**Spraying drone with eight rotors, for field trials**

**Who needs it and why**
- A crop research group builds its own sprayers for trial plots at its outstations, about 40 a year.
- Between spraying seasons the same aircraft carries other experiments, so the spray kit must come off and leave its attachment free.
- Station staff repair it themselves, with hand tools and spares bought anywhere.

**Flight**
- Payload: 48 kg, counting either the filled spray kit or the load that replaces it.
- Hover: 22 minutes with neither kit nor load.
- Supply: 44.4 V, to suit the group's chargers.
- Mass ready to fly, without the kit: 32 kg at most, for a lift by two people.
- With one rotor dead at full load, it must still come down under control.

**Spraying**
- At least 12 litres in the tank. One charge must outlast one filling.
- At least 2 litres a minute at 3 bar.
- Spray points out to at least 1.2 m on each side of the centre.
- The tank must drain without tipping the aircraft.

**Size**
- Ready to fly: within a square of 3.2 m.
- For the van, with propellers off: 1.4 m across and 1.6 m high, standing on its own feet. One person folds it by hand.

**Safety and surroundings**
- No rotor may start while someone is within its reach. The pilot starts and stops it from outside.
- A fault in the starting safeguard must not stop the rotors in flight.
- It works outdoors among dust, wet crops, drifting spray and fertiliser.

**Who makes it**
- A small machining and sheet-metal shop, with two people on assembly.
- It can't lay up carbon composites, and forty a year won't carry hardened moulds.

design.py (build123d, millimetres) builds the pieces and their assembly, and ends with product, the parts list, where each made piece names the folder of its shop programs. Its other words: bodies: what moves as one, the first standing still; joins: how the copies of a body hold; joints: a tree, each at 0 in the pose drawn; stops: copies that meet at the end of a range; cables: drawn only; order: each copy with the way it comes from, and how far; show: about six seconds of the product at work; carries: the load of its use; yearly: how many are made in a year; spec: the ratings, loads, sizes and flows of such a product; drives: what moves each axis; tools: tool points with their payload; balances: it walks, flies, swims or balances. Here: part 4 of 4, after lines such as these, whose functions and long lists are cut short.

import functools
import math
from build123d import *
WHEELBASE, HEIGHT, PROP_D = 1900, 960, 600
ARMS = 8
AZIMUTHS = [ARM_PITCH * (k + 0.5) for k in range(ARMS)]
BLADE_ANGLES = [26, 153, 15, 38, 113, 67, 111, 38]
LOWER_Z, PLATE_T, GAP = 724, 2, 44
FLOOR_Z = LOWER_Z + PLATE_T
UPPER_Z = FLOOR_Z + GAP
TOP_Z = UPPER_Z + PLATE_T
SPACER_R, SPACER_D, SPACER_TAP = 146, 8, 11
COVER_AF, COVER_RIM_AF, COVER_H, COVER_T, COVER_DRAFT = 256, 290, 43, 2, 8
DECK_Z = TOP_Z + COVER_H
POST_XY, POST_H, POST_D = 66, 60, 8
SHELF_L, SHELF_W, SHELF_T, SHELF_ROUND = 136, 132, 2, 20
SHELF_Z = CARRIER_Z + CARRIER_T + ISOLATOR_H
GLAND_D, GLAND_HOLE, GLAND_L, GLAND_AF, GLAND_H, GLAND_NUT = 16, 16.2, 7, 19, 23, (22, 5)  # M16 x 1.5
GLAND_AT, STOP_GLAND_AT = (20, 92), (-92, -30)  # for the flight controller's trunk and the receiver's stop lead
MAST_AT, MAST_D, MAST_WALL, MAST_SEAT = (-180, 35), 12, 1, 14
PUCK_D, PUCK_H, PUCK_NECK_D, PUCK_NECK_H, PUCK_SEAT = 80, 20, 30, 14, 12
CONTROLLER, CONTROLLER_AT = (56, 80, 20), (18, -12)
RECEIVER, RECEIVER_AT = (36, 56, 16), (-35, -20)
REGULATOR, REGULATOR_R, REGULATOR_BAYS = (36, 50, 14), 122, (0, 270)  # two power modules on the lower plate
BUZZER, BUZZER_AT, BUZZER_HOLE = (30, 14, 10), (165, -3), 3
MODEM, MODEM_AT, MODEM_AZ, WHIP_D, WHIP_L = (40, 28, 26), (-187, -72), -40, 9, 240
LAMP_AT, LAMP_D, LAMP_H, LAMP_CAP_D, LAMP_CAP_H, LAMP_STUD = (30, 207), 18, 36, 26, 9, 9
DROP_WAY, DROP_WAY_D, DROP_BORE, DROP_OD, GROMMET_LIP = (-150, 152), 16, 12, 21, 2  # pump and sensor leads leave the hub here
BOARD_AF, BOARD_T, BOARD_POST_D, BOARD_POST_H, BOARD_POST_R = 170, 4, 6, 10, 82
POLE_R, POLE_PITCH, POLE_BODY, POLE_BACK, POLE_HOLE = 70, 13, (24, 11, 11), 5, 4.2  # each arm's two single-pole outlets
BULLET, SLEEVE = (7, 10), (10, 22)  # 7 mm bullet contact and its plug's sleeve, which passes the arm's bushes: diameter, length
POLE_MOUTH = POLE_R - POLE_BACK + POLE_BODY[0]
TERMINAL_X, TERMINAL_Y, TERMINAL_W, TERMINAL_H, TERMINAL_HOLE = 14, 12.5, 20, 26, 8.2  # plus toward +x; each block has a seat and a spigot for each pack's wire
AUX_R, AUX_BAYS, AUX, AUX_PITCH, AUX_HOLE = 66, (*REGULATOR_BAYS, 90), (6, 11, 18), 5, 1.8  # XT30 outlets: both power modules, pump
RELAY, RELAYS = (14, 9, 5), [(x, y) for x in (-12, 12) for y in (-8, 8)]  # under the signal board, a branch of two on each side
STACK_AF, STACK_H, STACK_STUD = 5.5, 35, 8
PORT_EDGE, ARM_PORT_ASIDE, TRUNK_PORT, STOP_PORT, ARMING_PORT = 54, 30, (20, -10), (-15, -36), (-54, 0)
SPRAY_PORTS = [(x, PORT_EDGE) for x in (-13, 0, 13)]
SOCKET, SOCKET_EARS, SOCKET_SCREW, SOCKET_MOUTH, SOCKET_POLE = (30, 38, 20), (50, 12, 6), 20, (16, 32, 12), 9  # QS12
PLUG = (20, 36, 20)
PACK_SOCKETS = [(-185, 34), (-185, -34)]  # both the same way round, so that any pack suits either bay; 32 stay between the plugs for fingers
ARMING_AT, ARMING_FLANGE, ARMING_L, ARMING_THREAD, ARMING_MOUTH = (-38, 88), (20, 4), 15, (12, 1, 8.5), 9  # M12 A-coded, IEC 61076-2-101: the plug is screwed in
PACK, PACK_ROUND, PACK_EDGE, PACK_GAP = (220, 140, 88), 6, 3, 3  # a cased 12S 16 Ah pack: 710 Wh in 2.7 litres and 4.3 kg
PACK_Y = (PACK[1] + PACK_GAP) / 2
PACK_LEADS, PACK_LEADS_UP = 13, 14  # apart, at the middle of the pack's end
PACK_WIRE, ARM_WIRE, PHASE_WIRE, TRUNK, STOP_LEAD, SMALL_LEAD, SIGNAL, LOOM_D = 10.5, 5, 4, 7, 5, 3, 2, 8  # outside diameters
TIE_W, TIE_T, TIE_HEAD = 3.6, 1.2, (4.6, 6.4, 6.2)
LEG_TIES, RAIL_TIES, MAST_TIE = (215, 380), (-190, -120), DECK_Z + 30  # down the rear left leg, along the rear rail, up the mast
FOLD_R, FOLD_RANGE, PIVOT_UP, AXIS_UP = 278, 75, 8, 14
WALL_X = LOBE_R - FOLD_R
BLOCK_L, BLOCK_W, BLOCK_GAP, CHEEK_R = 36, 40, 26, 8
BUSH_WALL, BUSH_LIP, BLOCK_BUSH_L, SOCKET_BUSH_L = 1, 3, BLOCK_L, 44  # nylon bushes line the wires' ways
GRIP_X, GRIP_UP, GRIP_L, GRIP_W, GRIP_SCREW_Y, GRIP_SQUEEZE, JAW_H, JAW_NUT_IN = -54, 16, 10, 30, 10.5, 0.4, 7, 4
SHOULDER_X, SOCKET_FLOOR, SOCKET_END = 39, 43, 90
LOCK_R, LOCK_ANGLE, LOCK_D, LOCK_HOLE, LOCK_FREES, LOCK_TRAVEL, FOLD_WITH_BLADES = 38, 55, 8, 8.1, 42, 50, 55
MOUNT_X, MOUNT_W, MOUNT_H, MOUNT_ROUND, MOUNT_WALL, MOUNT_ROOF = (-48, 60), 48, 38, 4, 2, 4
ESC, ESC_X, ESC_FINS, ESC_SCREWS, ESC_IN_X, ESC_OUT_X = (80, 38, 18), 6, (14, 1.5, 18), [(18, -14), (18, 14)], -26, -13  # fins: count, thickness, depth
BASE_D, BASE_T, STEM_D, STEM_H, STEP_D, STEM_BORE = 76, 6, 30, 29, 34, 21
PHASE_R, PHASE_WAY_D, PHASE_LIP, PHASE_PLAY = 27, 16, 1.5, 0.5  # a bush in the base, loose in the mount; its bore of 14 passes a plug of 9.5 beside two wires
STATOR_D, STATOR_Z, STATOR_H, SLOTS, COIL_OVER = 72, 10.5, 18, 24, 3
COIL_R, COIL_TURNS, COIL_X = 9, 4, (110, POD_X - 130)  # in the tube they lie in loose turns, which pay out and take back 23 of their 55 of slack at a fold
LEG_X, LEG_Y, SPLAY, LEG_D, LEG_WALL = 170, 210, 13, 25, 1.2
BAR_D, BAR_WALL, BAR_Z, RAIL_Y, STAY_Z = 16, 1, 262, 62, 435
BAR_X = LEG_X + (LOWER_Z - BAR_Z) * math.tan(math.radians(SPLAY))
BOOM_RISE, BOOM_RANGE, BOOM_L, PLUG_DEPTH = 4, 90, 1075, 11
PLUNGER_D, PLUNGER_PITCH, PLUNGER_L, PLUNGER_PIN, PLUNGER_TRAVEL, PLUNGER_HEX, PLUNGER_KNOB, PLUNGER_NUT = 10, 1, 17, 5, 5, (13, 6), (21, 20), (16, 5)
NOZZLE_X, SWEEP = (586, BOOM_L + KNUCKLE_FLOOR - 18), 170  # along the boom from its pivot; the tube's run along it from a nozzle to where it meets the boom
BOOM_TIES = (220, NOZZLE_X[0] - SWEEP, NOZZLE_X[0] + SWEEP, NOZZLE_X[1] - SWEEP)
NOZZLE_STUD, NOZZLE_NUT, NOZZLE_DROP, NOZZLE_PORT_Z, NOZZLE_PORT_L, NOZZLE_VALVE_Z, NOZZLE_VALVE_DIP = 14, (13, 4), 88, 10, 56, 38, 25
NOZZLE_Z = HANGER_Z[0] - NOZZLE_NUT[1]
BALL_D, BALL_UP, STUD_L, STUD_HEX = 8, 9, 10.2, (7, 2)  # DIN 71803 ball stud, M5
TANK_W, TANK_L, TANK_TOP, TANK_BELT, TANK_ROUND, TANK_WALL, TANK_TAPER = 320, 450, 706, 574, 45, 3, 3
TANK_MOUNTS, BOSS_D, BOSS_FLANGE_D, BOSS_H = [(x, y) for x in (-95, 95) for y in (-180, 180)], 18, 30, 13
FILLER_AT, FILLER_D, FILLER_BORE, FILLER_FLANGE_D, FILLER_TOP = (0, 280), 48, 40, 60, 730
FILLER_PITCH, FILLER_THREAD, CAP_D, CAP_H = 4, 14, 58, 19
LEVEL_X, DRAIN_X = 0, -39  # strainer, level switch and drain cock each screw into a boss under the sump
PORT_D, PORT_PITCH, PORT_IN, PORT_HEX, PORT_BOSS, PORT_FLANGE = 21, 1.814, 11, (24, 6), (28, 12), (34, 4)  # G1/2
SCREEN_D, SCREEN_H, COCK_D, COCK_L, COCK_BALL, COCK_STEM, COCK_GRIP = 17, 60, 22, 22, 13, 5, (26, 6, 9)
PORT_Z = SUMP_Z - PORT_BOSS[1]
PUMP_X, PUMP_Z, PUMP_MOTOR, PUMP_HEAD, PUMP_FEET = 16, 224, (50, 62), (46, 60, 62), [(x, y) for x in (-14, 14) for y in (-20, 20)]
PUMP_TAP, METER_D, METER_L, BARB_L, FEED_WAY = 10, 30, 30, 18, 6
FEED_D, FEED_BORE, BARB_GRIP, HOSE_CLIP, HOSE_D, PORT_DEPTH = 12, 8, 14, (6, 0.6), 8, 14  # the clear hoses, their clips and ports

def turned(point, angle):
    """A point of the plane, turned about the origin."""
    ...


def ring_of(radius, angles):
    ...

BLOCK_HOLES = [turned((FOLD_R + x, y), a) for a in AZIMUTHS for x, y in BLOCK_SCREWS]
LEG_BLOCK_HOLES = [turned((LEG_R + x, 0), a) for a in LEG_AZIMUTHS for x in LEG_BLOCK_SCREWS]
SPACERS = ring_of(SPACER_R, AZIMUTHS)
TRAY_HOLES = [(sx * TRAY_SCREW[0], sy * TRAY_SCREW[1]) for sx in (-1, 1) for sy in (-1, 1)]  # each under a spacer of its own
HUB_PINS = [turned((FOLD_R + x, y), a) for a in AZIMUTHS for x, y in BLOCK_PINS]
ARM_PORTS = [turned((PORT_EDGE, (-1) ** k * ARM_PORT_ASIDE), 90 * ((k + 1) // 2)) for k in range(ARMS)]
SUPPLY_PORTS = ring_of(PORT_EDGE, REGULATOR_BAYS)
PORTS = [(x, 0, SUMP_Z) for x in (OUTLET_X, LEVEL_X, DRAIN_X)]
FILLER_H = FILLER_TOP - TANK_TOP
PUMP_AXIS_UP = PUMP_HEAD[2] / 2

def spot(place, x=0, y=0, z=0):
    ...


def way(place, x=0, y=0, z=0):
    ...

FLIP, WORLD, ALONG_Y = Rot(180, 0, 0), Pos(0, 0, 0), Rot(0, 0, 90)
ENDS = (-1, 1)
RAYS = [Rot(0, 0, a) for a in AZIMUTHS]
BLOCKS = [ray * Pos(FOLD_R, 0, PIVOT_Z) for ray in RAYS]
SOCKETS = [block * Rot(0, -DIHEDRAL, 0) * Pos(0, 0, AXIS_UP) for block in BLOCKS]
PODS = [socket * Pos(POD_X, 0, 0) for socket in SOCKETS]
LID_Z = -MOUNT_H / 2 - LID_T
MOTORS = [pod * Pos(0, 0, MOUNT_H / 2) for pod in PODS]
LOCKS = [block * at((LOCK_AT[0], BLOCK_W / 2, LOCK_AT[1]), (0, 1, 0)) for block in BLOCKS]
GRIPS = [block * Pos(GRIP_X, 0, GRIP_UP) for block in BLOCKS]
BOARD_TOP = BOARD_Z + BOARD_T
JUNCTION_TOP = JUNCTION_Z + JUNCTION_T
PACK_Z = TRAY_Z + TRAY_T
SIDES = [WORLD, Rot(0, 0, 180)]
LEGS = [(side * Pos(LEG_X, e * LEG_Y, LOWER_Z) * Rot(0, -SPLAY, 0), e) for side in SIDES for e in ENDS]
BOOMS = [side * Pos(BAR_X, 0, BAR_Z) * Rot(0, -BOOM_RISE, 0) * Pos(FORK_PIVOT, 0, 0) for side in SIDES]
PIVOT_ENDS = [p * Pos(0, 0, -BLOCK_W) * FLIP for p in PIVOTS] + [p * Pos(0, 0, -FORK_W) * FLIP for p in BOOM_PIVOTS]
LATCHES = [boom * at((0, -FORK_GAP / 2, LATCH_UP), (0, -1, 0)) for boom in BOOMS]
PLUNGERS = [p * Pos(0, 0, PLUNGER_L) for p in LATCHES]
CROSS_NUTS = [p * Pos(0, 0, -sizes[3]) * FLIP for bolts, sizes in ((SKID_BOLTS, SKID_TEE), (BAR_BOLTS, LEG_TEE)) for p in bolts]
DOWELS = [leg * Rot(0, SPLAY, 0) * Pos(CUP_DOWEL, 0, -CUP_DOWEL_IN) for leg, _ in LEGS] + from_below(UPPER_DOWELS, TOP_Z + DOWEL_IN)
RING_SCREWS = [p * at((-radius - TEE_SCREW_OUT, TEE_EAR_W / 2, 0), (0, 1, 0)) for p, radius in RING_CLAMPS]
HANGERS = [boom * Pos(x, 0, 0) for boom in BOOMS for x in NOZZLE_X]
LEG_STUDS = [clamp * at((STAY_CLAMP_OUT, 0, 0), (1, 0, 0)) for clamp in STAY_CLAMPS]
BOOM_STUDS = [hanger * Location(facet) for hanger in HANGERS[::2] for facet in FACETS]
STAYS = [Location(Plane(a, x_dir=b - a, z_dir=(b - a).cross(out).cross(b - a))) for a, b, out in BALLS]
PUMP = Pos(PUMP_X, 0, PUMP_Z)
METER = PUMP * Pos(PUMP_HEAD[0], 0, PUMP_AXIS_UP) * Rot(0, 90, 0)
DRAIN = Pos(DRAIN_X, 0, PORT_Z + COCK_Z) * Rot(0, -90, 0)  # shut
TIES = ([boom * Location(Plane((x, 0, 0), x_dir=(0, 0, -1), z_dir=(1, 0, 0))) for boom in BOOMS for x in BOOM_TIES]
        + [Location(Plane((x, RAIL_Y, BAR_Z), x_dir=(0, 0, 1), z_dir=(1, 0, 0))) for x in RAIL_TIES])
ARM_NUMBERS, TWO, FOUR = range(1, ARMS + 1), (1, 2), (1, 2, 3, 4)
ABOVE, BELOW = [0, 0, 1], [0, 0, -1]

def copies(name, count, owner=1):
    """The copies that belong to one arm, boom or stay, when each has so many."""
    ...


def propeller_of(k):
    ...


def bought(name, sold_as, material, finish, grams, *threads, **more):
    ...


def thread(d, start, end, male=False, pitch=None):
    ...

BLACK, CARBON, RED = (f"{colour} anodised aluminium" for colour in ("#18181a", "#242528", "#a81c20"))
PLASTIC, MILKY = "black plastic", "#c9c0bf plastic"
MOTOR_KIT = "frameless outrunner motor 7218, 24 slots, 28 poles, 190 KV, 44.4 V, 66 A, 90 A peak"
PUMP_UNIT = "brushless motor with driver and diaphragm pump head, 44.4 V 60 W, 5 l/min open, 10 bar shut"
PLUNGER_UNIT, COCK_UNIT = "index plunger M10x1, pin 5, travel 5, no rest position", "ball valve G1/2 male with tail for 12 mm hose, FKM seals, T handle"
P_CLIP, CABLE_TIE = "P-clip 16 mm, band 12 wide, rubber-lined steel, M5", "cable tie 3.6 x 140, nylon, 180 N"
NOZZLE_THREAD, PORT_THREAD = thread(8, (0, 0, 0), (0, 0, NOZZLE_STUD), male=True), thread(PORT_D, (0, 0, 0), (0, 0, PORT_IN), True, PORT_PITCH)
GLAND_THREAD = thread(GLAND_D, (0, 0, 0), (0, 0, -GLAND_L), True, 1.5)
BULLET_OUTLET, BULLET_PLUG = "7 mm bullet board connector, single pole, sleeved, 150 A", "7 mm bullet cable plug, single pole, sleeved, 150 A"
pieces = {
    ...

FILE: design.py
    **{name: {"bought": CABLE_TIE, "material": "pa66", "finish": PLASTIC, "grams": 0.7, "flexible": True} for name in ("Cable tie", "Leg tie", "Mast tie")},
    "Bearing outer ring": {"bought": "BEARING 6901"}, "Bearing inner ring": {"bought": "BEARING 6901"},
    **bought("Stator", MOTOR_KIT, "electrical steel and copper", "copper", 290),
    **bought("Magnet ring", MOTOR_KIT, "steel and neodymium magnets", "#18181a paint", 125),
    **bought("Shim", "shim ring 12 x 18 x 0.5, steel, DIN 988", "steel strip, cold rolled", "steel", 0.56),
    **bought("Wave washer", "wave spring washer for bearing 6901, 23.6 x 20.6 x 0.3, 30 N", "spring steel", "bright steel", 0.25, flexible=True),
    **bought("Anticlockwise propeller", "carbon propeller 600 x 200, anticlockwise", "carbon fibre", "#38383c plastic", 75),
    **bought("Clockwise propeller", "carbon propeller 600 x 200, clockwise", "carbon fibre", "#38383c plastic", 75),
    **bought("Speed controller", "brushless speed controller, potted, IP67, with flying leads and an enable input, 44.4 V 100 A", "aluminium", BLACK, 115, *[thread(3, (x, y, 0), (x, y, -8)) for x, y in ESC_SCREWS]),
    **bought("Shelf post", "aluminium round spacer M4 x 60, threaded, outside 8", "aluminium", RED, 6.5, thread(4, (0, 0, 0), (0, 0, POST_H))),
    **bought("Post grommet", "thin-lipped rubber grommet, hole 12, bore 8, lips 15, 2 mm panel", "rubber", "black rubber", 0.75, flexible=True),
    **bought("Shelf isolator", "damper ball 15 x 11 for 8 mm holes in 2 mm plates, silicone 30 Shore A, 0.8 N/mm", "silicone", "black rubber", 1.1),
    **bought("Stack post", "male-female hexagon standoff M3 x 35 + 8, 5.5 across flats, aluminium", "aluminium", "aluminium", 2.5,
             thread(3, (0, 0, 0), (0, 0, -STACK_STUD), male=True), thread(3, (0, 0, STACK_H), (0, 0, STACK_H - STACK_STUD))),
    **bought("Board post", "aluminium round spacer M3 x 10, threaded, outside 6", "aluminium", RED, 0.6, thread(3, (0, 0, 0), (0, 0, BOARD_POST_H))),
    **bought("Cable gland", "sealing gland M16 x 1.5 for 7 mm cable, polyamide, IP68", "PA6", PLASTIC, 6.4, GLAND_THREAD),
    **bought("Stop gland", "sealing gland M16 x 1.5 for 5 mm cable, polyamide, IP68", "PA6", PLASTIC, 6.4, GLAND_THREAD),
    **bought("Panel nut", "nylon locknut M16 x 1.5", "PA6", PLASTIC, 1.3, thread(GLAND_D, (0, 0, 0), (0, 0, GLAND_NUT[1]), False, 1.5)),
    **bought("Plate grommet", "rubber grommet for a 16 mm hole, 16 x 12, 2 mm panel", "rubber", "black rubber", 1.44, flexible=True),
    **bought("Flight controller", "flight controller with two inertial units and barometer, 5.3 V 3 W, sealed, on its adhesive pad", "aluminium", "#6a6666 anodised aluminium", 110),
    **bought("Receiver", "radio receiver 2.4 GHz with serial and two switched outputs, 5.3 V 0.5 W, sealed, on its adhesive pad", "ABS", "#66708c plastic", 25),
    **bought("Power module", "power module 44.4 V to 5.3 V 5 A with voltage sense, potted, on its adhesive pad", "aluminium", BLACK, 40),
    **bought("Buzzer", "piezo warning buzzer 5.3 V 0.2 W, sealed, on its adhesive pad", "ABS", PLASTIC, 5),
    **bought("Telemetry modem", "telemetry modem 5.3 V 1 W with stick antenna, on its adhesive pad", "ABS", PLASTIC, 55),
    **bought("Status lamp", "LED status beacon 5.3 V 1 W, with M4 stud", "PC", "#6e5a5a plastic", 16, thread(4, (0, 0, 0), (0, 0, -LAMP_STUD), male=True)),
    **bought("Satellite antenna", "satellite receiver and compass, 5.3 V 0.5 W, for a 12 mm mast", "ASA", "#c8c8c4 plastic", 60),
    **bought("Hook-and-loop pad", "self-adhesive hook-and-loop pad 25 x 40, both halves", "fabric", "black", 1.5),
    **bought("Arm outlet", f"{BULLET_OUTLET}, female", "PA6", "#c0281e plastic", 7), **bought("Return outlet", f"{BULLET_OUTLET}, male", "PA6", PLASTIC, 7),
    **bought("Arm plug", f"{BULLET_PLUG}, male", "PA6", "#c0281e plastic", 5), **bought("Return plug", f"{BULLET_PLUG}, female", "PA6", PLASTIC, 5),
    **bought("Battery terminal", "solder-in twin power terminal for two 35 mm2 wires, with insulating cap, 700 A", "copper", "tin", 75),
    **bought("Auxiliary outlet", "XT30 board socket with its plug, 15 A", "PA6", "#e0b020 plastic", 2),
    **bought("Relay", "latching signal relay with set and reset coils, 5 V 0.2 W, contacts 2 A, sealed", "PA6", PLASTIC, 1.5),
    **bought("Power socket", "QS12 anti-spark panel socket, 350 A", "PA6", PLASTIC, 45, *[thread(3, (s * SOCKET_SCREW, 0, 0), (s * SOCKET_SCREW, 0, SOCKET_EARS[2])) for s in ENDS]),
    **bought("Pack plug", "QS12 anti-spark cable plug, 350 A", "PA6", PLASTIC, 35),
    **bought("Arming socket", "sealed panel socket M12 A, 4 poles, with M16 x 1.5 neck, IP67, 4 A", "brass, nickel plated", "nickel", 20.8, thread(GLAND_D, (0, 0, 0), (0, 0, -ARMING_L), True, 1.5),
             thread(ARMING_THREAD[0], (0, 0, ARMING_FLANGE[1]), (0, 0, ARMING_FLANGE[1] - ARMING_MOUTH), False, ARMING_THREAD[1])),
    **bought("Arming plug", "bridging plug M12 A with screw ring and loop, its poles bridged in pairs, IP67, 4 A", "PA6", "#b03030 plastic", 26,
             thread(ARMING_THREAD[0], (0, 0, 0), (0, 0, -ARMING_THREAD[2]), True, ARMING_THREAD[1])),
    **bought("Battery pack", "lithium polymer battery 44.4 V 16 Ah 20 C, in a hard case with handle, with protection board, 400 A fuse and thermistor", "lithium polymer", "#303034 plastic", 4300),
    **bought("Strap", "two-part webbing strap with cam buckle, 25 x 100 and 25 x 450, with sewn loops", "fabric", "black", 32, flexible=True),
    **bought("Pack guard", "self-adhesive foam strip 20 x 6, 200 long", "foam", "black rubber", 2.5),
    **bought("Block bush", "flanged cable bush for an 18 mm hole, 36 long", "PA6", PLASTIC, 2.3), **bought("Socket bush", "flanged cable bush for an 18 mm hole, 44 long", "PA6", PLASTIC, 2.8),
    **bought("Phase bush", "flanged cable bush for a 16 mm hole, 10 long", "PA6", PLASTIC, 0.7), **bought("Tube plug", "ribbed plug for 16 x 1 tube", "LDPE", PLASTIC, 2),
    **bought("Feed hose", "suction hose 12 x 8", "silicone", "clear", 16, tube=FEED_D),
    **bought("Hose clip", "spring band clip for 12 mm hose", "stainless spring steel 301", "stainless steel", 1.6),
    **bought("Skid pad", "foam skid pad for 20 mm tube, closed end", "foam", "black rubber", 22),
    **bought("Inner nozzle", "anti-drip nozzle, hollow cone 1.0 with 50 mesh tip strainer, stainless M8 stud, two push-in ports for 8 mm tube", "acetal (POM)", "#2c3a46 plastic", 45, NOZZLE_THREAD),
    **bought("End nozzle", "anti-drip nozzle, hollow cone 1.0 with 50 mesh tip strainer, stainless M8 stud, one push-in port for 8 mm tube", "acetal (POM)", "#2c3a46 plastic", 42, NOZZLE_THREAD),
    **bought("Ball stud", "ball stud DIN 71803, ball 8, M5", "stainless steel 304", "stainless steel", 4.5, thread(5, (0, 0, 0), (0, 0, -STUD_L), male=True)),
    **bought("Ball link", "ball socket with snap ring for ball 8, sleeve for 7 mm rod", "PA6-GF30", PLASTIC, 4),
    **bought("Tank boss", "spin-weld boss with brass insert M6", "HDPE", MILKY, 9, thread(6, (0, 0, BOSS_H), (0, 0, 1.5))),
    **bought("Tank damper", "rubber mount bush M6 with steel sleeve, for a 12 mm hole, used in pairs", "rubber EPDM", "black rubber", 3.5),
    **{name: {"bought": "large or penny washer ISO7093 M6, 18 x 1.6, stainless", "material": "stainless steel 304", "finish": "stainless steel", "grams": 2.8} for name in ("Tank washer", "Shaft washer")},
    **bought("Filler neck", "spin-weld filler neck 48 x 4", "HDPE", MILKY, 50, thread(FILLER_D, (0, 0, FILLER_H), (0, 0, FILLER_H - FILLER_THREAD - 4), True, FILLER_PITCH)),
    **bought("Filler cap", "vented tank cap 48 x 4 with gasket", "PP", PLASTIC, 21, thread(FILLER_D, (0, 0, 0), (0, 0, -FILLER_THREAD), False, FILLER_PITCH)),
    **bought("Sump boss", "spin-weld boss G1/2 female", "HDPE", MILKY, 4, thread(PORT_D, (0, 0, -PORT_BOSS[1]), (0, 0, 0), False, PORT_PITCH)),
    **bought("Tank outlet", "screw-in suction strainer G1/2, 50 mesh, with seal and tail for 12 mm hose", "PP", PLASTIC, 12, PORT_THREAD),
    **bought("Level switch", "screw-in float switch G1/2, with seal, 5.3 V", "PP", PLASTIC, 14, PORT_THREAD),
    **bought("Drain cock", COCK_UNIT, "PP", PLASTIC, 14, PORT_THREAD), **bought("Drain handle", COCK_UNIT, "PP", "#c0281e plastic", 3),
    **bought("Pump", PUMP_UNIT, "PA6-GF30", PLASTIC, 290, *[thread(4, (x, y, 0), (x, y, PUMP_TAP)) for x, y in PUMP_FEET],
             thread(16.7, (PUMP_HEAD[0], 0, PUMP_AXIS_UP), (PUMP_HEAD[0] - 10, 0, PUMP_AXIS_UP), False, 1.337)),  # G3/8
    **bought("Pump rotor", PUMP_UNIT, "steel", "steel", 90),
    **bought("Flow meter", "turbine flow meter G3/8, 5.3 V, two push-in ports for 8 mm tube", "acetal (POM)", PLASTIC, 35, thread(16.7, (0, 0, 0), (0, 0, -9), True, 1.337)),
}

bodies = {"frame": ["Lower plate-1"], "pump": ["Pump rotor-1"], "cap": ["Filler cap-1"], "drain": ["Drain handle-1"]}
joins, joints, stops, drives = [], [], [], []
STAY_TRAVEL = 720
BOOM_FREED = {k: {f"latch {k}": PLUNGER_TRAVEL, **{f"stay {n}": STAY_TRAVEL for n in (2 * k - 1, 2 * k)}} for k in TWO}
BOOM_UNDER = {1: 1, 4: 2, 5: 2, 8: 1}  # arm: the boom that is raised before it folds
PARK = 70  # folded beyond 55 degrees, a propeller that stays on is turned so far from its arm's line: clear of the floor, and over its neighbour
PARKED = [round((PARK - blade + azimuth + 90) % 180 - 90, 1) for blade, azimuth in zip(BLADE_ANGLES, AZIMUTHS)]
for k, block, motor, lock, parked in zip(ARM_NUMBERS, BLOCKS, MOTORS, LOCKS, PARKED):
    bodies[f"arm {k}"] = [c for name, n in (("Arm socket", 1), ("Arm tube", 1), ("Collar screw", 2), ("Locating screw", 2), ("Motor mount", 1), ("Box lid", 1), ("Speed controller", 1),
                                           ("Controller screw", 2), ("Controller box", 1), ("Box screw", 4), ("Motor base", 1), ("Motor screw", 4), ("Stator", 1),
                                           ("Bearing outer ring", 2), ("Wave washer", 1), ("Socket bush", 1), ("Phase bush", 1)) for c in copies(name, n, k)]
    bodies[f"rotor {k}"] = [propeller_of(k)] + [c for name, n in (("Bearing inner ring", 2), ("Motor shaft", 1), ("Rotor cap", 1), ("Magnet ring", 1), ("Shim", 1), ("Shaft washer", 1), ("Shaft screw", 1),
                                                                 ("Bearing spacer", 1), ("Propeller washer", 1), ("Propeller screw", 2)) for c in copies(name, n, k)]
    bodies[f"lock {k}"] = [f"Lock pin-{k}"]
    joins += [[f"Arm socket-{k}", f"Arm tube-{k}", "clamp"], [f"Motor mount-{k}", f"Arm tube-{k}", "clamp"], [f"Stator-{k}", f"Motor base-{k}", "glue"],
              [f"Magnet ring-{k}", f"Rotor cap-{k}", "glue"], [f"Motor shaft-{k}", f"Rotor cap-{k}", "press"],
              *[[ring, f"Motor base-{k}", "glue"] for ring in copies("Bearing outer ring", 2, k)], [f"Wire saddle-{k}", "Upper plate-1", "glue"],
              *[[pin, f"Root block-{k}", "press"] for pin in copies("Spring pin", 2, k) + copies("Spring pin", 2, ARMS + k)],
              [f"Block bush-{k}", f"Root block-{k}", "glue"], [f"Socket bush-{k}", f"Arm socket-{k}", "glue"], [f"Phase bush-{k}", f"Motor base-{k}", "glue"],
              [f"Friction washer-{2 * k}", f"Root block-{k}", "glue"], *[[f"{pole} outlet-{k}", "Distribution board-1", "solder"] for pole in ("Arm", "Return")],
              *[[f"{pole} plug-{k}", f"{pole} outlet-{k}", "press"] for pole in ("Arm", "Return")]]  # arm and pack plugs hold by their spring contacts and pull out by hand
    first = {f"lock {k}": LOCK_FREES, f"rotor {k}": parked}
    if k in BOOM_UNDER:
        first |= {**BOOM_FREED[BOOM_UNDER[k]], f"boom {BOOM_UNDER[k]}": BOOM_RANGE}
    joints += [{"name": f"lock {k}", "type": "slide", "on": "frame", "moves": f"lock {k}", "at": spot(lock), "axis": way(lock, z=1), "range": [0, LOCK_TRAVEL], "comes_out": True},
               {"name": f"fold {k}", "type": "hinge", "on": "frame", "moves": f"arm {k}", "at": spot(block), "axis": way(block, y=1), "range": [0, FOLD_RANGE], "after": first,
                "holds_by": [f"Friction washer-{2 * k - 1}", f"Arm socket-{k}"]},  # pinned when spread, and braked wherever it is let go
               {"name": f"rotor {k}", "type": "hinge", "on": f"arm {k}", "moves": f"rotor {k}", "at": spot(motor, z=STEM_H / 2), "axis": way(motor, z=1)}]
    stops += [{"joint": f"fold {k}", "at": end, "between": [f"Arm socket-{k}", f"Root block-{k}"]} for end in (0, FOLD_RANGE)]
    # 2.7 N m hovers 76 kg. Rated is for the minutes that the packs last, cooled by the propeller's wash, and not for hours
    drives.append({"joint": f"rotor {k}", "by": [f"Stator-{k}", f"Magnet ring-{k}"], "rated": 3.3, "peak": 4.5, "speed": 7200 * 6, "brake": False})
for k, stay in zip(FOUR, STAYS):
    bodies[f"stay {k}"] = [f"Stay-{k}", *copies("Ball link", 2, k)]
    side = (k + 1) // 2
    joins += [*[[link, f"Stay-{k}", "glue"] for link in copies("Ball link", 2, k)], [f"Leg-{k}", f"Leg socket-{k}", "glue"], [f"Dowel-{k}", f"Leg socket-{k}", "press"],
              [f"Skid-{side}", f"Skid tee-{k}", "glue"], [f"Skid pad-{k}", f"Skid-{side}", "press"], [f"Leg tee-{k}", f"Leg-{k}", "clamp"], [f"Stay clamp-{k}", f"Leg-{k}", "clamp"],
              [f"Rail tee-{k}", f"Crossbar-{side}", "clamp"], [f"Rail-{1 if k in (1, 4) else 2}", f"Rail tee-{k}", "glue"],
              [f"Nozzle clamp-{k}", f"Boom tube-{side}", "clamp"], [f"Tank boss-{k}", "Tank-1", "weld"], [f"Hole plug-{k}", "Upper plate-1", "snap"],
              [f"P-clip liner-{k}", f"Rail-{2 - k % 2}", "clamp"], [f"Pack guard-{k}", "Lower plate-1", "glue"],
              *[[f"Shelf isolator-{k}", plate, "snap"] for plate in ("Avionics carrier-1", "Avionics shelf-1")],
              # the tank's mounts stay on the plate, so that only its four screws come out
              *[[f"Tank damper-{n}", "Lower plate-1", "glue"] for n in (k, k + 4)], [f"Tank washer-{k}", f"Tank damper-{k + 4}", "glue"]]
    # A stay's sockets hold on their ball studs by snap rings, which aren't drawn, and are free after 8; the rest of the slide is a hand carrying it away
    joints.append({"name": f"stay {k}", "type": "slide", "on": "frame", "moves": f"stay {k}", "at": spot(stay), "axis": way(stay, z=1), "range": [0, STAY_TRAVEL], "comes_out": True})
for k, boom, latch in zip(TWO, BOOMS, LATCHES):
    bodies[f"latch {k}"] = [f"Plunger pin-{k}"]
    bodies[f"boom {k}"] = [f"Boom knuckle-{k}", f"Boom tube-{k}", f"Tube plug-{k}", f"Inner nozzle-{k}", f"End nozzle-{k}", *copies("Nozzle clamp", 2, k), *copies("Nozzle screw", 2, k),
                           *copies("Nozzle nut", 2, k), *copies("Ball stud", 2, k + 2), *copies("Cable tie", len(BOOM_TIES), k)]
    joins += [[f"Boom fork-{k}", f"Crossbar-{k}", "clamp"], [f"Boom tube-{k}", f"Boom knuckle-{k}", "glue"],
              ["Strap-1", f"Battery pack-{k}", "tie"],  # drawn tight through its buckle
              [f"Hook-and-loop pad-{k}", "Upper plate-1", "glue"], ["Identity plate-1", f"Hook-and-loop pad-{k}", "glue"],  # the pad's halves part, to reach the screws under it
              *[[name, f"Boom tube-{k}", "tie"] for name in copies("Cable tie", len(BOOM_TIES), k)], [f"Cable tie-{2 * len(BOOM_TIES) + k}", "Rail-2", "tie"], [f"Leg tie-{k}", "Leg-3", "tie"],
              [f"Tube plug-{k}", f"Boom tube-{k}", "press"], [f"Hose clip-{k}", "Feed hose-1", "clamp"],
              [f"Pack plug-{k}", f"Power socket-{k}", "press"], [f"Battery terminal-{k}", "Distribution board-1", "solder"], [f"Power module-{k}", "Lower plate-1", "glue"]]
    joints += [{"name": f"latch {k}", "type": "slide", "on": "frame", "moves": f"latch {k}", "at": spot(latch), "axis": way(latch, z=1), "range": [0, PLUNGER_TRAVEL]},
               {"name": f"boom {k}", "type": "hinge", "on": "frame", "moves": f"boom {k}", "at": spot(boom), "axis": way(boom, y=-1), "range": [0, BOOM_RANGE], "after": BOOM_FREED[k],
                "holds_by": [f"Plunger pin-{k}", f"Boom knuckle-{k}"]}]  # pinned when raised; spread, it lies on its stop and hangs from the stays
    stops += [{"joint": f"boom {k}", "at": end, "between": [f"Boom knuckle-{k}", f"Boom fork-{k}"]} for end in (0, BOOM_RANGE)]
# The tank's bosses and fittings are spin-welded in a jig that has the lower plate's holes.
joins += [*[[fitting, "Tank-1", "weld"] for fitting in ("Filler neck-1", *copies("Sump boss", len(PORTS)))],
          *[[outlet, "Distribution board-1", "solder"] for outlet in copies("Auxiliary outlet", len(AUX_BAYS))],
          *[[name, "Signal junction-1", "solder"] for name in copies("Relay", len(RELAYS))],
          ["Strap-1", "Battery tray-1", "tie"], [f"Dowel-{len(DOWELS)}", "Mast foot-1", "press"],
          ["Feed hose-1", "Pump-1", "press"], ["Feed hose-1", "Tank outlet-1", "press"], ["Mast tie-1", "Mast-1", "tie"],
          *[[a, b, "glue"] for a, b in (("Flight controller-1", "Avionics shelf-1"), ("Receiver-1", "Avionics shelf-1"), ("Buzzer-1", "Upper plate-1"), ("Telemetry modem-1", "Upper plate-1"),
                                        ("Mast-1", "Mast foot-1"), ("Satellite antenna-1", "Mast-1"))]]
joints += [{"name": "pump", "type": "hinge", "on": "frame", "moves": "pump", "at": spot(PUMP, z=PUMP_AXIS_UP), "axis": [1, 0, 0]},
           {"name": "drain", "type": "hinge", "on": "frame", "moves": "drain", "at": spot(DRAIN), "axis": way(DRAIN, z=1), "range": [0, 90]},
           {"name": "cap", "type": "screw", "on": "frame", "moves": "cap", "at": [*FILLER_AT, FILLER_TOP], "axis": ABOVE, "pitch": FILLER_PITCH,
            "range": [0, 360 * FILLER_THREAD / FILLER_PITCH], "comes_out": True}]
drives.append({"joint": "pump", "by": ["Pump-1", "Pump rotor-1"], "rated": 0.12, "peak": 0.3, "speed": 3500 * 6, "brake": False})


# ---------------------------------------------------------------- order of assembly
def put(names, direction, travel=30):
    return {"put": [names] if isinstance(names, str) else list(names), "from": list(direction), "travel": travel}


def group(name, first, *steps):
    return {"group": name, "steps": [{"put": [first]}, *steps]}


def pivot_steps(bolt, n):
    """A shoulder screw through its fork, then the nth washer and lock nut."""
    back, on_to = way(PIVOT_ENDS[n - 1], z=-1), way(PIVOT_ENDS[n - 1], z=1)
    return [put(bolt, back, 55), put(f"Pivot washer-{n}", on_to, 15), put(f"Pivot nut-{n}", on_to, 15)]


def plunger_steps(n):
    """The plunger takes its lock nut, and is screwed in until its thread is flush with the cheek's inner face."""
    place = PLUNGERS[n - 1]
    return [group(f"plunger {n}", f"Plunger nut-{n}", put([f"Plunger body-{n}", f"Plunger pin-{n}"], way(place, z=1), 20)), put(f"@plunger {n}", way(place, z=1), 15)]


def block_group(k):
    block = BLOCKS[k - 1]
    inward, out = (Vector(way(block, **axis)) for axis in ({"y": -1}, {"x": 1}))
    return group(f"block {k}", f"Root block-{k}", {"put": [f"Friction washer-{2 * k}"], "path": [list(inward * 5), list(out * 25)]}, put(f"Block bush-{k}", way(block, x=-1), 40))


def arm_steps(k):
    pod, block = PODS[k - 1], BLOCKS[k - 1]
    up, down, out, aside, brake_side = way(pod, z=1), way(pod, z=-1), way(pod, x=1), way(block, y=1), way(block, y=-1)
    outer, inner, collar, locating = (copies(name, 2, k) for name in ("Bearing outer ring", "Bearing inner ring", "Collar screw", "Locating screw"))
    return [
        group(f"rotor {k}", f"Rotor cap-{k}", put(f"Motor shaft-{k}", up, 50), put(f"Magnet ring-{k}", down, 50), put(f"Shim-{k}", down, 40)),
        group(f"motor {k}", f"Motor base-{k}", put(f"Phase bush-{k}", up, 15), put(f"Stator-{k}", up), put([outer[0], inner[0]], down, 12), put(f"Bearing spacer-{k}", up, 35), put(f"Wave washer-{k}", up, 15),
              put([outer[1], inner[1]], up, 15), put(f"@rotor {k}", up, 45), put(f"Shaft washer-{k}", down, 10), put(f"Shaft screw-{k}", down, 15)),
        group(f"controller {k}", f"Box lid-{k}", put(f"Speed controller-{k}", down), put(copies("Controller screw", 2, k), up, 12)),
        group(f"arm {k}", f"Arm socket-{k}", put(f"Socket bush-{k}", out, 100), put(f"Arm tube-{k}", out, 70), put(locating[0], aside, 12), put(collar[0], aside, 20), put(f"Motor mount-{k}", out, 70),
              put([locating[1], collar[1]], down, 20), put(f"@motor {k}", up, 25), put(copies("Motor screw", 4, k), down, 50), put(f"@controller {k}", down, 20),
              put(f"Controller box-{k}", down, 40), put(copies("Box screw", 4, k), down, 55)),
        group(f"brake {k}", f"Brake screw-{k}", put(f"Disc spring stack-{k}", aside, 12), put(f"Friction washer-{2 * k - 1}", aside, 8)),
        put(f"@arm {k}", out, 55), *pivot_steps(f"Pivot bolt-{k}", k), put(f"Lock pin-{k}", aside, LOCK_TRAVEL), put(f"@brake {k}", brake_side, 15),
        put([f"Arm plug-{k}", f"Return plug-{k}"], way(block, x=1), 12)]


def cross_bolt_steps(bolt, n):
    """A bolt through tee and tube, then the nth lock nut."""
    return [put(bolt, way(CROSS_NUTS[n - 1], z=-1), 40), put(f"Gear nut-{n}", way(CROSS_NUTS[n - 1], z=1), 12)]


def gear_side(k):
    along, steps = way(SIDES[k - 1], y=1), [put(f"Boom fork-{k}", way(SIDES[k - 1], y=1), 220)]
    for n in (2 * k - 1, 2 * k):
        leg, e = LEGS[n - 1]
        out, up, down = way(leg, y=e), way(leg, z=1), way(leg, z=-1)
        steps += [put(f"Rail tee-{n}", out, 160), put(f"Leg tee-{n}", out, 40), put(f"Leg-{n}", down, 500), put(f"Stay clamp-{n}", up, 310), put(f"Ball stud-{n}", way(LEG_STUDS[n - 1], z=1), 15),
                  put(f"Leg socket-{n}", up, 60), put(f"Dowel-{n}", ABOVE, 10), put(f"Skid tee-{n}", down, 40),
                  *cross_bolt_steps(f"Skid bolt-{n}", n), *cross_bolt_steps(f"Crossbar bolt-{n}", n + 4), *[put(f"Ring screw-{s}", way(RING_SCREWS[s - 1], z=1), 16) for s in (n, n + 4, n + 8)]]
    steps += [put(f"Ring screw-{12 + k}", way(RING_SCREWS[11 + k], z=1), 16), put(f"Skid-{k}", along, 600), *[put(f"Skid pad-{n}", way(LEGS[n - 1][0], y=LEGS[n - 1][1]), 130) for n in (2 * k - 1, 2 * k)]]
    return group(f"gear side {k}", f"Crossbar-{k}", *steps)


def boom_steps(k):
    boom = BOOMS[k - 1]
    out, aside = way(boom, x=1), way(boom, y=1)
    nozzles = (f"Inner nozzle-{k}", f"End nozzle-{k}")
    steps = [*[group(nozzle.lower(), nozzle, put(nut, way(boom, z=1), 15)) for nozzle, nut in zip(nozzles, copies("Nozzle nut", 2, k))],
             group(f"boom {k}", f"Boom tube-{k}", put(f"Boom knuckle-{k}", way(boom, x=-1), 40), put(f"Nozzle clamp-{2 * k - 1}", out, 560), put(f"Nozzle clamp-{2 * k}", out, 40),
                   put(f"Tube plug-{k}", out, 15), put(copies("Nozzle screw", 2, k), aside), *[put(f"@{nozzle.lower()}", way(boom, z=-1), 15) for nozzle in nozzles],
                   *[put(f"Ball stud-{n + 4}", way(BOOM_STUDS[n - 1], z=1), 15) for n in (2 * k - 1, 2 * k)]),
             put(f"@boom {k}", out, 40), *pivot_steps(f"Boom bolt-{k}", ARMS + k), *plunger_steps(k)]
    for n in (2 * k - 1, 2 * k):
        stay = STAYS[n - 1]
        steps += [group(f"stay {n}", f"Stay-{n}", put(f"Ball link-{2 * n - 1}", way(stay, x=-1), 40), put(f"Ball link-{2 * n}", way(stay, x=1), 40)), put(f"@stay {n}", way(stay, z=1), 20)]
    return steps


# The hub is shut and pinned first, while nothing hangs on it; then it goes on its legs, and takes the arms.
order = [
    {"put": ["Lower plate-1"]},
    *[block_group(k) for k in ARM_NUMBERS], *[put(f"@block {k}", ABOVE) for k in ARM_NUMBERS],
    put(copies("Spacer", len(SPACERS + TRAY_HOLES)) + copies("Board post", 4) + copies("Power socket", 2) + copies("Power module", 2) + copies("Leg block", 4), ABOVE, 50),
    put(copies("Lower screw", len(BLOCK_HOLES + SPACERS + LEG_BLOCK_HOLES)) + copies("Post screw", 4) + copies("Socket screw", 4), BELOW, 15),
    group("board", "Distribution board-1", put(copies("Arm outlet", ARMS) + copies("Return outlet", ARMS) + copies("Battery terminal", 2) + copies("Auxiliary outlet", len(AUX_BAYS)), ABOVE)),
    put("@board", ABOVE, 50), put(copies("Stack post", 4), ABOVE, 15),
    put(copies("Tank damper", 4, 2) + ["Plate grommet-1"], ABOVE, 15), put(copies("Tank damper", 4), BELOW, 15),
    put(copies("Side panel", 4) + copies("Leg panel", 4), ABOVE, 50),
    group("mast foot", "Mast foot-1", put(f"Dowel-{len(DOWELS)}", BELOW, 10)),
    group("upper plate", "Upper plate-1", put("@mast foot", ABOVE), put(["Status lamp-1", *copies("Shelf post", 4)], ABOVE), put(["Foot screw-1", "Lamp nut-1", *copies("Shelf screw", 4)], BELOW, 15),
          put(copies("Wire saddle", ARMS), BELOW), put(copies("Wire jaw", ARMS), BELOW), put(copies("Jaw nut", 2 * ARMS), BELOW, 15), put(copies("Jaw screw", 2 * ARMS), ABOVE, 45)),
    put("@upper plate", ABOVE, 50), put(copies("Upper screw", len(BLOCK_HOLES + LEG_BLOCK_HOLES + TRAY_HOLES)), ABOVE, 15),
    put(copies("Spring pin", len(HUB_PINS)), ABOVE, 20), put(copies("Spring pin", len(HUB_PINS), 2), BELOW, 20),
    put(copies("Pack guard", 4), BELOW, 15), put("Battery tray-1", BELOW), put(copies("Tray screw", 4), BELOW, 15),
    group("tank", "Tank-1", put(copies("Tank boss", 4) + ["Filler neck-1"], ABOVE), put(copies("Sump boss", len(PORTS)), BELOW),
          put(["Drain cock-1", "Drain handle-1"], BELOW), put(["Tank outlet-1", "Level switch-1"], BELOW, 70)),
    put("@tank", BELOW, 150), put(copies("Tank washer", 4), ABOVE, 50), put(copies("Tank screw", 4), ABOVE, 70),
    gear_side(1), gear_side(2),
    group("feed", "Feed hose-1", put("Hose clip-1", BELOW, 10), put("Hose clip-2", ABOVE, 10)),
    group("gear", "Pump bracket-1", put(["Pump-1", "Pump rotor-1"], ABOVE, 50), put(copies("Pump screw", 4), BELOW, 15), put("Flow meter-1", [1, 0, 0], 15),
          *[put([f"P-clip band-{n}", f"P-clip liner-{n}"], ABOVE) for n in FOUR], put(copies("Rail", 2), [1, 0, 0], 320), put(copies("Clip screw", 4), BELOW, 15), put(copies("Clip nut", 4), ABOVE),
          put("@feed", ABOVE, 20), put("@gear side 1", [1, 0, 0], 40), put("@gear side 2", [-1, 0, 0], 40)),
    put("@gear", BELOW, 250), put(copies("Leg bolt", 4), ABOVE, 40),
    *[step for k in ARM_NUMBERS for step in arm_steps(k)],
    group("junction", "Signal junction-1", put(copies("Relay", len(RELAYS)), BELOW, 15)),
    put("@junction", ABOVE, 60), put(copies("Board screw", 4), ABOVE, 15),

    group("cover", "Cover-1", put(["Cable gland-1", "Stop gland-1", "Arming socket-1", *copies("Post grommet", 4)], ABOVE), put(copies("Panel nut", 3), BELOW, 50)),
    put("@cover", ABOVE, 65), put(copies("Cover screw", ARMS), ABOVE, 15),
    group("avionics", "Avionics carrier-1", put(copies("Shelf isolator", 4), ABOVE, 15), put("Avionics shelf-1", ABOVE, 15), put(["Flight controller-1", "Receiver-1"], ABOVE)),
    put("@avionics", ABOVE, 60), put(copies("Shelf screw", 4, 2), ABOVE, 15),
    put(["Mast-1", "Telemetry modem-1", "Buzzer-1", "Filler cap-1", *copies("Hole plug", 4), *copies("Hook-and-loop pad", 2)], ABOVE), put(["Satellite antenna-1", "Identity plate-1"], ABOVE),
    *boom_steps(1), *boom_steps(2), {"put": copies("Cable tie", len(TIES)) + copies("Leg tie", 2) + ["Mast tie-1"], "in_place": "tied"},
    put(copies("Battery pack", 2), [-1, 0, 0], 280), {"put": ["Strap-1"], "in_place": "tied"},
    {"put": copies("Pack plug", 2), "path": [[0, 0, -20], [-60, 0, 0]]},
    *[put(names, way(motor, z=1), 25) for k, motor in zip(ARM_NUMBERS, MOTORS) for names in (propeller_of(k), f"Propeller washer-{k}", copies("Propeller screw", 2, k))],
    put("Arming plug-1", ABOVE, 20),
]


# ---------------------------------------------------------------- electrics and hoses
# 44.4 V rail: two like 44.4 V 16 Ah packs in parallel, charged alike. Each has its own 400 A fuse, 350 A plug and pair of 35 mm2 wires; they meet in the board's 700 A terminals.
#   In all 74 A in an empty hover, 310 A at 76 kg, 420 A at rated torque; the controllers stop at 85 A each, 680 A: 37, 155, 210 and 340 A a plug.
#   Either pack alone carries a hover. Each branch has its fuse on the board, so that a short costs one rotor.
#   Each rotor: 100 A fuse, two 150 A outlets, two 6 mm2 wires through clamp, block, socket and tube to its 100 A controller, three phase wires to the stator. No brake, no encoder.
#   These wires and the signal lead are potted into the controller. They are drawn in from the pod, one plug at a time, before the lid is shut; they plug in under the cover, and are then clamped.
#   The phase wires have 5.5 mm bullet plugs, sleeved to 7.5, inside the mount, and slack to lower the lid; these plugs aren't drawn
#   Pump: 1.4 A from an auxiliary outlet behind a 5 A fuse, down the rear left leg; its driver is built in.
# 5.3 V rail: two power modules of 5 A, each on an outlet and a 3 A fuse of its own, meet through diodes on the signal junction. Either carries the whole load of 1.5 A.
#   Every branch leaves the junction behind a resettable fuse of its own: the flight controller's trunk 2 A, the receiver 0.2 A, the arming plug 0.2 A for four set coils,
#   and 0.05 A each for the eight controllers' and the pump's enable cores, the flow meter and the level switch. A chafed lead costs only what hangs on it.
#   The flight controller feeds and reads satellite antenna, modem, lamp and buzzer, and reads the receiver; through the junction it reads flow meter and level switch,
#   and commands each speed controller and the pump. Each such lead is drawn as one round cable without its small latching plugs
# Stop: the controllers and the pump run only with 5.3 V on their enable cores, 0.1 A in all, through four latching relays on the junction, which need no current to stay shut.
#   Two are in series in each of two parallel branches, and each has its own coil drive: no single contact or drive stops the rotors or keeps them live.
#   The stop lead joins receiver and junction, past the flight controller: it feeds the receiver, and brings back its arm and stop outputs. Stop wins, and so does switching on.
#   Only the relays' set coils pass the screwed arming plug: without the plug nothing starts, and an open plug, a dead receiver or a lost link stops nothing in flight.
#   The pilot arms and stops from outside the rotors, by radio; the plug is put in and taken out only with the relays open.
# The cover's openings are sealed, and trunk, stop lead and arming lead have loops to lift it and unplug them. Both boards are varnished, and the modules are potted or sealed.
POLES = ("#c0281e rubber", "black rubber")
EAST, WEST, NORTH, SOUTH = (1, 0, 0), (-1, 0, 0), (0, 1, 0), (0, -1, 0)


def on(body, place, *points):
    return [[body, spot(place, *p), way(place, *d)] for p, d in points]


def fixed(*points):
    return on("frame", WORLD, *points)


def cable(d, finish, *runs):
    return {"d": d, "finish": finish, "through": [point for run in runs for point in run]}


def along_arm(k, gripped, y, z, end):
    """Through the clamp, the root block and the socket, in loose turns along the tube, and down to the controller's terminals."""
    quarters, start = 4 * COIL_TURNS, math.degrees(math.atan2(z, y))
    step = (COIL_X[1] - COIL_X[0]) / quarters
    turns = [((COIL_X[0] + i * step, *turned((COIL_R, 0), start + 90 * i)), (step, *turned((0, COIL_R * math.pi / 2), start + 90 * i))) for i in range(quarters + 1)]
    return (on("frame", GRIPS[k - 1], *[((e * GRIP_L / 2, *gripped), EAST) for e in ENDS]) + on("frame", BLOCKS[k - 1], ((WALL_X - BLOCK_L / 3, y, AXIS_UP + z), EAST))
            + on(f"arm {k}", SOCKETS[k - 1], ((SOCKET_FLOOR - SOCKET_BUSH_L / 2, y, z), EAST), ((SOCKET_FLOOR, y, z), EAST), *turns)
            + on(f"arm {k}", PODS[k - 1], ((MOUNT_X[0] + 4, y, z), EAST), ((*end, LID_Z), BELOW)))


def from_junction(port, heading, reach=12):
    """Up out of a socket of the signal junction, and over to a heading."""
    dx, dy = turned((reach, 0), heading)
    return fixed(((*port, JUNCTION_TOP), ABOVE), ((port[0] + dx, port[1] + dy, JUNCTION_TOP + reach + 4), (dx, dy, 0)))


def into_junction(port, heading, bend):
    """Along a heading, and down into a socket of the signal junction."""
    dx, dy = turned((bend, 0), heading)
    return fixed(((port[0] - dx, port[1] - dy, JUNCTION_TOP + bend), (dx, dy, 0)), ((*port, JUNCTION_TOP), BELOW))


ON_LEG, ON_BAR = -(LEG_D + LOOM_D) / 2, (BAR_D + LOOM_D) / 2  # the middle of a bundle that is tied to a tube


def down_leg(dx, dy):
    """Out of the hub, clear of the tank and the packs' way, to the first tie on the inside of the rear left leg."""
    x, y = DROP_WAY[0] + dx, DROP_WAY[1] + dy
    return (fixed(((x + 22, y - 14, FLOOR_Z + 30), (-1, 0.6, 0)), ((x, y, FLOOR_Z + 4), BELOW), ((x, y, LOWER_Z - 2), BELOW), ((x - 20, y + 3, LOWER_Z - 16 + dx), (-1, 0.2, -0.8)))
            + on("frame", LEGS[2][0], ((ON_LEG - dx, 36 - dy, -130), BELOW), ((ON_LEG - dx, -dy, -LEG_TIES[0]), BELOW)))


def to_pump(dx, dy):
    """Down the leg, past its stay clamp, and along the rail."""
    return (down_leg(dx, dy) + on("frame", LEGS[2][0], ((ON_LEG - 6 - dx, -dy, STAY_Z - LOWER_Z), BELOW), ((ON_LEG - dx, -dy, -LEG_TIES[1]), BELOW))
            + fixed(*[((x, RAIL_Y + dy, BAR_Z + ON_BAR + dx), EAST) for x in RAIL_TIES]))


# The phase wires lie in one turn in the mount, 80 longer than their way: x, y, z, heading and slope of the bundle
PHASE_LOOP = [(ESC_OUT_X, 0, LID_Z, -25, 90), (-2, -5, -2, -25, 20), (38, -17, -14, 10, 0), (53, -1, -14, 90, 0), (39, 15, -9, 180, 30),
              *[(PHASE_R, 0, MOUNT_H / 2 + z, 240, 90) for z in (-MOUNT_ROOF, STATOR_Z - COIL_OVER)]]
cables = []
for k, ray, azimuth, port in zip(ARM_NUMBERS, RAYS, AZIMUTHS, ARM_PORTS):
    for e, finish in zip(ENDS, POLES):
        cables.append(cable(ARM_WIRE, finish, on("frame", ray, ((POLE_MOUTH + SLEEVE[1], e * POLE_PITCH / 2, BOARD_TOP + POLE_BODY[2] / 2), EAST), ((SPACER_R, e * 9, BOARD_TOP + 5), EAST)),
                            along_arm(k, (e * ARM_WIRE / 2, 0), e * 3, -2.5, (ESC_IN_X, e * 6))))
    aside = 7 if k % 2 else -7
    cables.append(cable(SIGNAL, "white rubber", from_junction(port, azimuth), on("frame", ray, ((112, aside, UPPER_Z - 2), (1, 0, -0.7)), ((SPACER_R, aside, FLOOR_Z + 30), EAST)),
                        along_arm(k, (0, (ARM_WIRE - GRIP_SQUEEZE) / 2), 0, 3, (ESC_IN_X + 4, 0))))
    cables += [cable(PHASE_WIRE, "black rubber", *[on(f"arm {k}", PODS[k - 1] * Pos(x, y, z) * Rot(0, 0, heading) * Rot(0, -slope, 0), ((0, dy, dz), EAST)) for x, y, z, heading, slope in PHASE_LOOP])
               for dz, dy in ring_of(0.6 * PHASE_WIRE, (0, 120, 240))]

# Each pack's leads swing 37 inward to their plug, 120 long; with the plug drawn they still bend no tighter than 32.
PACK_END, SOCKET_FACE, WIRE_Z, TERMINAL_Z = -PACK[0] / 2, PACK_SOCKETS[0][0] + SOCKET[0] / 2, FLOOR_Z + 13, BOARD_TOP + 19
for (x, y), e in zip(PACK_SOCKETS, ENDS[::-1]):
    to_plus = [((-118, e * 33, TERMINAL_Z), EAST), ((-TERMINAL_X - 8, e * 37, TERMINAL_Z), EAST), ((TERMINAL_X, e * (TERMINAL_Y + TERMINAL_W / 2), TERMINAL_Z), (1, -e, 0))]
    to_minus = [((-128, e * 21, WIRE_Z), (1, -0.4 * e, 0.1)), ((-70, e * TERMINAL_Y, TERMINAL_Z), EAST), ((-TERMINAL_X - TERMINAL_W / 2, e * TERMINAL_Y, TERMINAL_Z), EAST)]
    for side, end, finish in zip((1, -1), (to_plus, to_minus), POLES):
        pole = y + side * SOCKET_POLE
        cables += [cable(PACK_WIRE, finish, fixed(((PACK_END, e * PACK_Y + side * PACK_LEADS / 2, PACK_Z + PACK_LEADS_UP), WEST), ((x, pole, FLOOR_Z - PLUG[2]), ABOVE))),
                   cable(PACK_WIRE, finish, fixed(((SOCKET_FACE, pole, WIRE_Z), EAST), *end))]

AUX_TOP, SHELF_TOP, PUMP_END, PUMP_MID = BOARD_TOP + AUX[2], SHELF_Z + SHELF_T, PUMP_X - PUMP_MOTOR[1], PUMP_Z + PUMP_AXIS_UP
CONTROLLER_WEST, CONTROLLER_EAST, CONTROLLER_SOUTH = CONTROLLER_AT[0] - CONTROLLER[0] / 2, CONTROLLER_AT[0] + CONTROLLER[0] / 2, CONTROLLER_AT[1] - CONTROLLER[1] / 2
REGULATOR_TOP, DROP_FROM = FLOOR_Z + REGULATOR[2], (-95, 110)
for bay, port in zip(REGULATOR_BAYS, SUPPLY_PORTS):
    cables += [cable(SIGNAL, finish, on("frame", Rot(0, 0, bay), ((AUX_R, e * AUX_PITCH / 2, AUX_TOP), ABOVE), ((AUX_R + 20, e * AUX_PITCH / 2, AUX_TOP + 10), EAST),
                                        ((REGULATOR_R - 10, e * AUX_PITCH / 2, REGULATOR_TOP), BELOW))) for e, finish in zip(ENDS, POLES)]
    cables.append(cable(SMALL_LEAD, "black rubber", from_junction(port, bay), on("frame", Rot(0, 0, bay), ((105, 8, UPPER_Z + 4), (1, 0, -1)), ((REGULATOR_R, 12, REGULATOR_TOP), BELOW))))
for e, finish in zip(ENDS, POLES):
    pole = e * AUX_PITCH / 2
    cables.append(cable(SIGNAL, finish, fixed(((-pole, AUX_R, AUX_TOP), ABOVE), ((-pole - 10, AUX_R + 10 + pole, AUX_TOP + 10), (-1, 0.8, 0)), ((-60, 96 + pole, UPPER_Z - 5), (-1, 0.3, 0))),
                        to_pump(-2.5, 1.2 * e), fixed(((PUMP_END, 16 + 1.2 * e, PUMP_MID), EAST))))
TO_DROP = [from_junction(port, 105) + fixed(((-46, 104 + 3 * n, UPPER_Z - 1), (-1, 0.4, -0.5)), ((DROP_FROM[0], DROP_FROM[1] + 3 * n + 8, UPPER_Z - 7), (-1, 0.4, 0))) for n, port in enumerate(SPRAY_PORTS)]
TRUNK_BEND, STOP_BEND, RING_ROAD = 3.2 * TRUNK, 3.2 * STOP_LEAD, 92  # the loops run round the posts, under the cover's edge
TRUNK_Z, STOP_Z = DECK_Z - GLAND_L - TRUNK_BEND, DECK_Z - GLAND_L - STOP_BEND
cables += [
    cable(TRUNK, "black rubber", fixed(((GLAND_AT[0], CONTROLLER_AT[1] + CONTROLLER[1] / 2, SHELF_TOP + 13), NORTH), ((GLAND_AT[0], GLAND_AT[1] - TRUNK_BEND, DECK_Z + GLAND_H + TRUNK_BEND), NORTH),
                                       *[((*GLAND_AT, DECK_Z + z), BELOW) for z in (GLAND_H, -GLAND_L)], ((GLAND_AT[0] + TRUNK_BEND, GLAND_AT[1], TRUNK_Z), EAST),
                                       ((RING_ROAD, 46, TRUNK_Z + 10), SOUTH), ((RING_ROAD, TRUNK_PORT[1] + 26, JUNCTION_TOP + TRUNK_BEND), SOUTH), ((RING_ROAD - 26, TRUNK_PORT[1], JUNCTION_TOP + TRUNK_BEND), WEST)),
          into_junction(TRUNK_PORT, 180, TRUNK_BEND)),
    cable(STOP_LEAD, "#d8b020 rubber", fixed(((RECEIVER_AT[0] - RECEIVER[0] / 2, STOP_GLAND_AT[1], SHELF_TOP + 7), WEST), ((STOP_GLAND_AT[0] + STOP_BEND, STOP_GLAND_AT[1], DECK_Z + GLAND_H + STOP_BEND), WEST),
                                             *[((*STOP_GLAND_AT, DECK_Z + z), BELOW) for z in (GLAND_H, -GLAND_L)], ((STOP_GLAND_AT[0], STOP_GLAND_AT[1] - STOP_BEND, STOP_Z), SOUTH),
                                             ((-42, -RING_ROAD, STOP_Z + 2), EAST), ((STOP_PORT[0], -65, STOP_Z + 1), NORTH)), into_junction(STOP_PORT, 90, STOP_BEND)),
    cable(SMALL_LEAD, "#c0281e rubber", fixed(((*ARMING_AT, DECK_Z - ARMING_L), BELOW), ((ARMING_AT[0] - 12, ARMING_AT[1], STOP_Z - 3), WEST), ((-RING_ROAD, 46, STOP_Z + 2), SOUTH),
                                              ((-RING_ROAD, ARMING_PORT[1] + 18, STOP_Z + 1), SOUTH)), into_junction(ARMING_PORT, 0, 16)),
    cable(SIGNAL, "white rubber", TO_DROP[0], to_pump(0, 2.5), fixed(((PUMP_END, 14, PUMP_MID + 8), EAST))),
    cable(SIGNAL, "black rubber", TO_DROP[1], to_pump(0, -2.5),
          fixed(((PUMP_X, RAIL_Y - 18, BAR_Z + 14), EAST), ((PUMP_X + PUMP_HEAD[0], RAIL_Y - 18, BAR_Z + 4), (1, 0, -0.3)), ((PUMP_X + PUMP_HEAD[0] + METER_L / 2, METER_D / 2, PUMP_MID), SOUTH))),
    cable(SIGNAL, "black rubber", TO_DROP[2], down_leg(2.5, 0), fixed(((LEVEL_X - 14, 34, PORT_Z - 36), (0.6, -1, 0)), ((LEVEL_X, 0, PORT_Z - 12), ABOVE))),
    cable(SIGNAL, "#5a9a40 rubber", fixed(((RECEIVER_AT[0], RECEIVER_AT[1] - RECEIVER[1] / 2, SHELF_TOP + 8), SOUTH), ((RECEIVER_AT[0] + 18, CONTROLLER_SOUTH - 16, SHELF_TOP + 14), EAST),
                                          ((CONTROLLER_WEST + 12, CONTROLLER_SOUTH, SHELF_TOP + 8), NORTH))),
    cable(SMALL_LEAD, "black rubber", fixed(*[((MAST_AT[0] + (MAST_D + SMALL_LEAD) / 2, MAST_AT[1], z), BELOW) for z in (HEIGHT - PUCK_H - PUCK_NECK_H, MAST_TIE - TIE_W)],
                                            ((MAST_AT[0] + 35, MAST_AT[1] - 4, DECK_Z + 5), EAST), ((-SHELF_L / 2 - 4, 18, SHELF_TOP + 8), EAST), ((CONTROLLER_WEST, 18, SHELF_TOP + 8), EAST))),
    cable(SIGNAL, "black rubber", fixed(((*MODEM_AT, TOP_Z + MODEM[2]), ABOVE), ((MODEM_AT[0] + 40, MODEM_AT[1] + 32, DECK_Z + 5), (1, 1, 0)), ((-SHELF_L / 2 - 4, 13, SHELF_TOP + 6), EAST),
                                        ((CONTROLLER_WEST, 13, SHELF_TOP + 6), EAST))),
    cable(SIGNAL, "black rubber", fixed(((LAMP_AT[0], LAMP_AT[1] - LAMP_D / 2, TOP_Z + 8), SOUTH), ((LAMP_AT[0] + 6, 135, DECK_Z + 4), (0, -1, 0.5)), ((LAMP_AT[0] + 6, SHELF_W / 2 + 4, SHELF_TOP + 8), SOUTH),
                                        ((LAMP_AT[0] + 6, CONTROLLER_AT[1] + CONTROLLER[1] / 2, SHELF_TOP + 8), SOUTH))),
    cable(SIGNAL, "black rubber", fixed(((BUZZER_AT[0] - 10, BUZZER_AT[1], TOP_Z + BUZZER[2]), ABOVE), ((COVER_AF / 2, BUZZER_AT[1], DECK_Z + 5), (-1, 0, 0.5)), ((SHELF_L / 2 + 4, BUZZER_AT[1], SHELF_TOP + 8), WEST),
                                        ((CONTROLLER_EAST, BUZZER_AT[1], SHELF_TOP + 8), WEST))),
]

# Liquid: sump, 50 mesh strainer, feed hose, pump, flow meter, and an 8 x 6 tube along each boom to two nozzles, 0.6 l/min each at 3 bar.
# The drain cock empties the tank; then a clip is pinched, the hose pulled and the strainer unscrewed.
# The booms' tubes are hollow, and drawn as cables
HOSE_Z, BESIDE_FORK = NOZZLE_Z - NOZZLE_PORT_Z, 26  # each tube passes over the crossbar, so that raising the boom slackens it
PORT_MOUTH, PORT_FLOOR, METER_PORT = NOZZLE_PORT_L + 2, NOZZLE_PORT_L - PORT_DEPTH, METER_D / 2 + BARB_L


def at_nozzle(x, e):
    """Points of a tube in the port on one side of a nozzle, and where it has come up under the boom."""
    return [((x + e * reach, 0, z), EAST) for reach, z in ((PORT_FLOOR, HOSE_Z), (PORT_MOUTH, HOSE_Z), (SWEEP, -ON_BAR))][::e]


FEEDS = [on("frame", METER, *[((0, 0, METER_L / 2 + METER_PORT - depth), ABOVE) for depth in (PORT_DEPTH, -2)]),
         on("frame", METER, *[((METER_PORT - depth, 0, METER_L / 2), EAST) for depth in (PORT_DEPTH, -2)]) + fixed(((PUMP_X + 20, 0, PUMP_MID - METER_PORT - 43), WEST))]
for k, side, boom, feed in zip(TWO, SIDES, BOOMS, FEEDS):
    cables += [cable(HOSE_D, "clear", feed, on("frame", side, ((BAR_X, BESIDE_FORK, BAR_Z + ON_BAR + 1), EAST)),
                     on(f"boom {k}", boom, ((BOOM_TIES[0] / 2, 18, -4), (1, -0.15, -0.12)), ((BOOM_TIES[0], 0, -ON_BAR), EAST), *at_nozzle(NOZZLE_X[0], -1))),
               cable(HOSE_D, "clear", on(f"boom {k}", boom, *at_nozzle(NOZZLE_X[0], 1), *at_nozzle(NOZZLE_X[1], -1)))]


def spraying(turns, seconds):
    """All rotors run, odd ones anticlockwise, and the pump with them."""
    rotors = {f"rotor {k}": parked + 360 * turns * (1 if k % 2 else -1) for k, parked in zip(ARM_NUMBERS, PARKED)}
    return {"move": {**rotors, "pump": 360 * turns}, "seconds": seconds, "steady": True}


THRUST = 76 * 9.81 / ARMS  # each rotor's share of the take-off weight
product = {
    "name": "KFTDI-1600 octocopter spraying drone",
    "yearly": 40,
    "pieces": pieces,
    "bodies": bodies,
    "joins": joins,
    "joints": joints,
    "stops": stops,
    "drives": drives,
    # 76 kg less 28. The load hangs from the plate's four M6 rubber mounts: the spray kit with 14 litres, or in its place up to 48 kg of cargo
    "tools": [{"on": "Lower plate-1", "at": [0, 0, TANK_BELT], "payload_kg": 48}],
    "balances": True,
    "cables": cables,
    "order": order,
    "show": [spraying(1, 1), spraying(6, 2.5),
             {"move": {**{f"lock {k}": LOCK_FREES for k in ARM_NUMBERS}, **BOOM_FREED[1], **BOOM_FREED[2]}, "seconds": 0.6},
             {"move": {f"boom {k}": BOOM_RANGE for k in TWO}, "seconds": 0.9},
             {"move": {**{f"latch {k}": 0 for k in TWO}, **{f"fold {k}": FOLD_WITH_BLADES for k in ARM_NUMBERS}}, "seconds": 1.2},
             {"move": {f"lock {k}": 0 for k in ARM_NUMBERS}, "seconds": 0.4}],
    "carries": [{"on": ["Lower plate-1"], "newtons": 48 * 9.81}],
    "spec": {"grams": 28000, "size": [None, None, HEIGHT], "volts": 44.4, "run_hours": 22 / 60,
             "flows": [{"of": "water", "bar": 3, "in": [*FILLER_AT, TANK_TOP + 10], "out": spot(HANGERS[0], z=NOZZLE_Z - NOZZLE_DROP + 6), "bore": 4},
                       {"of": "water", "in": [*FILLER_AT, TANK_TOP + 10], "out": spot(DRAIN, x=2 - COCK_L / 2 - BARB_L), "open": {"drain": 90}, "shut": {"drain": 0}, "bore": 5}],
             "loads": [{"on": "Motor mount-1", "newtons": round(THRUST), "way": way(MOTORS[0], z=1), "at": spot(MOTORS[0])}]},
}
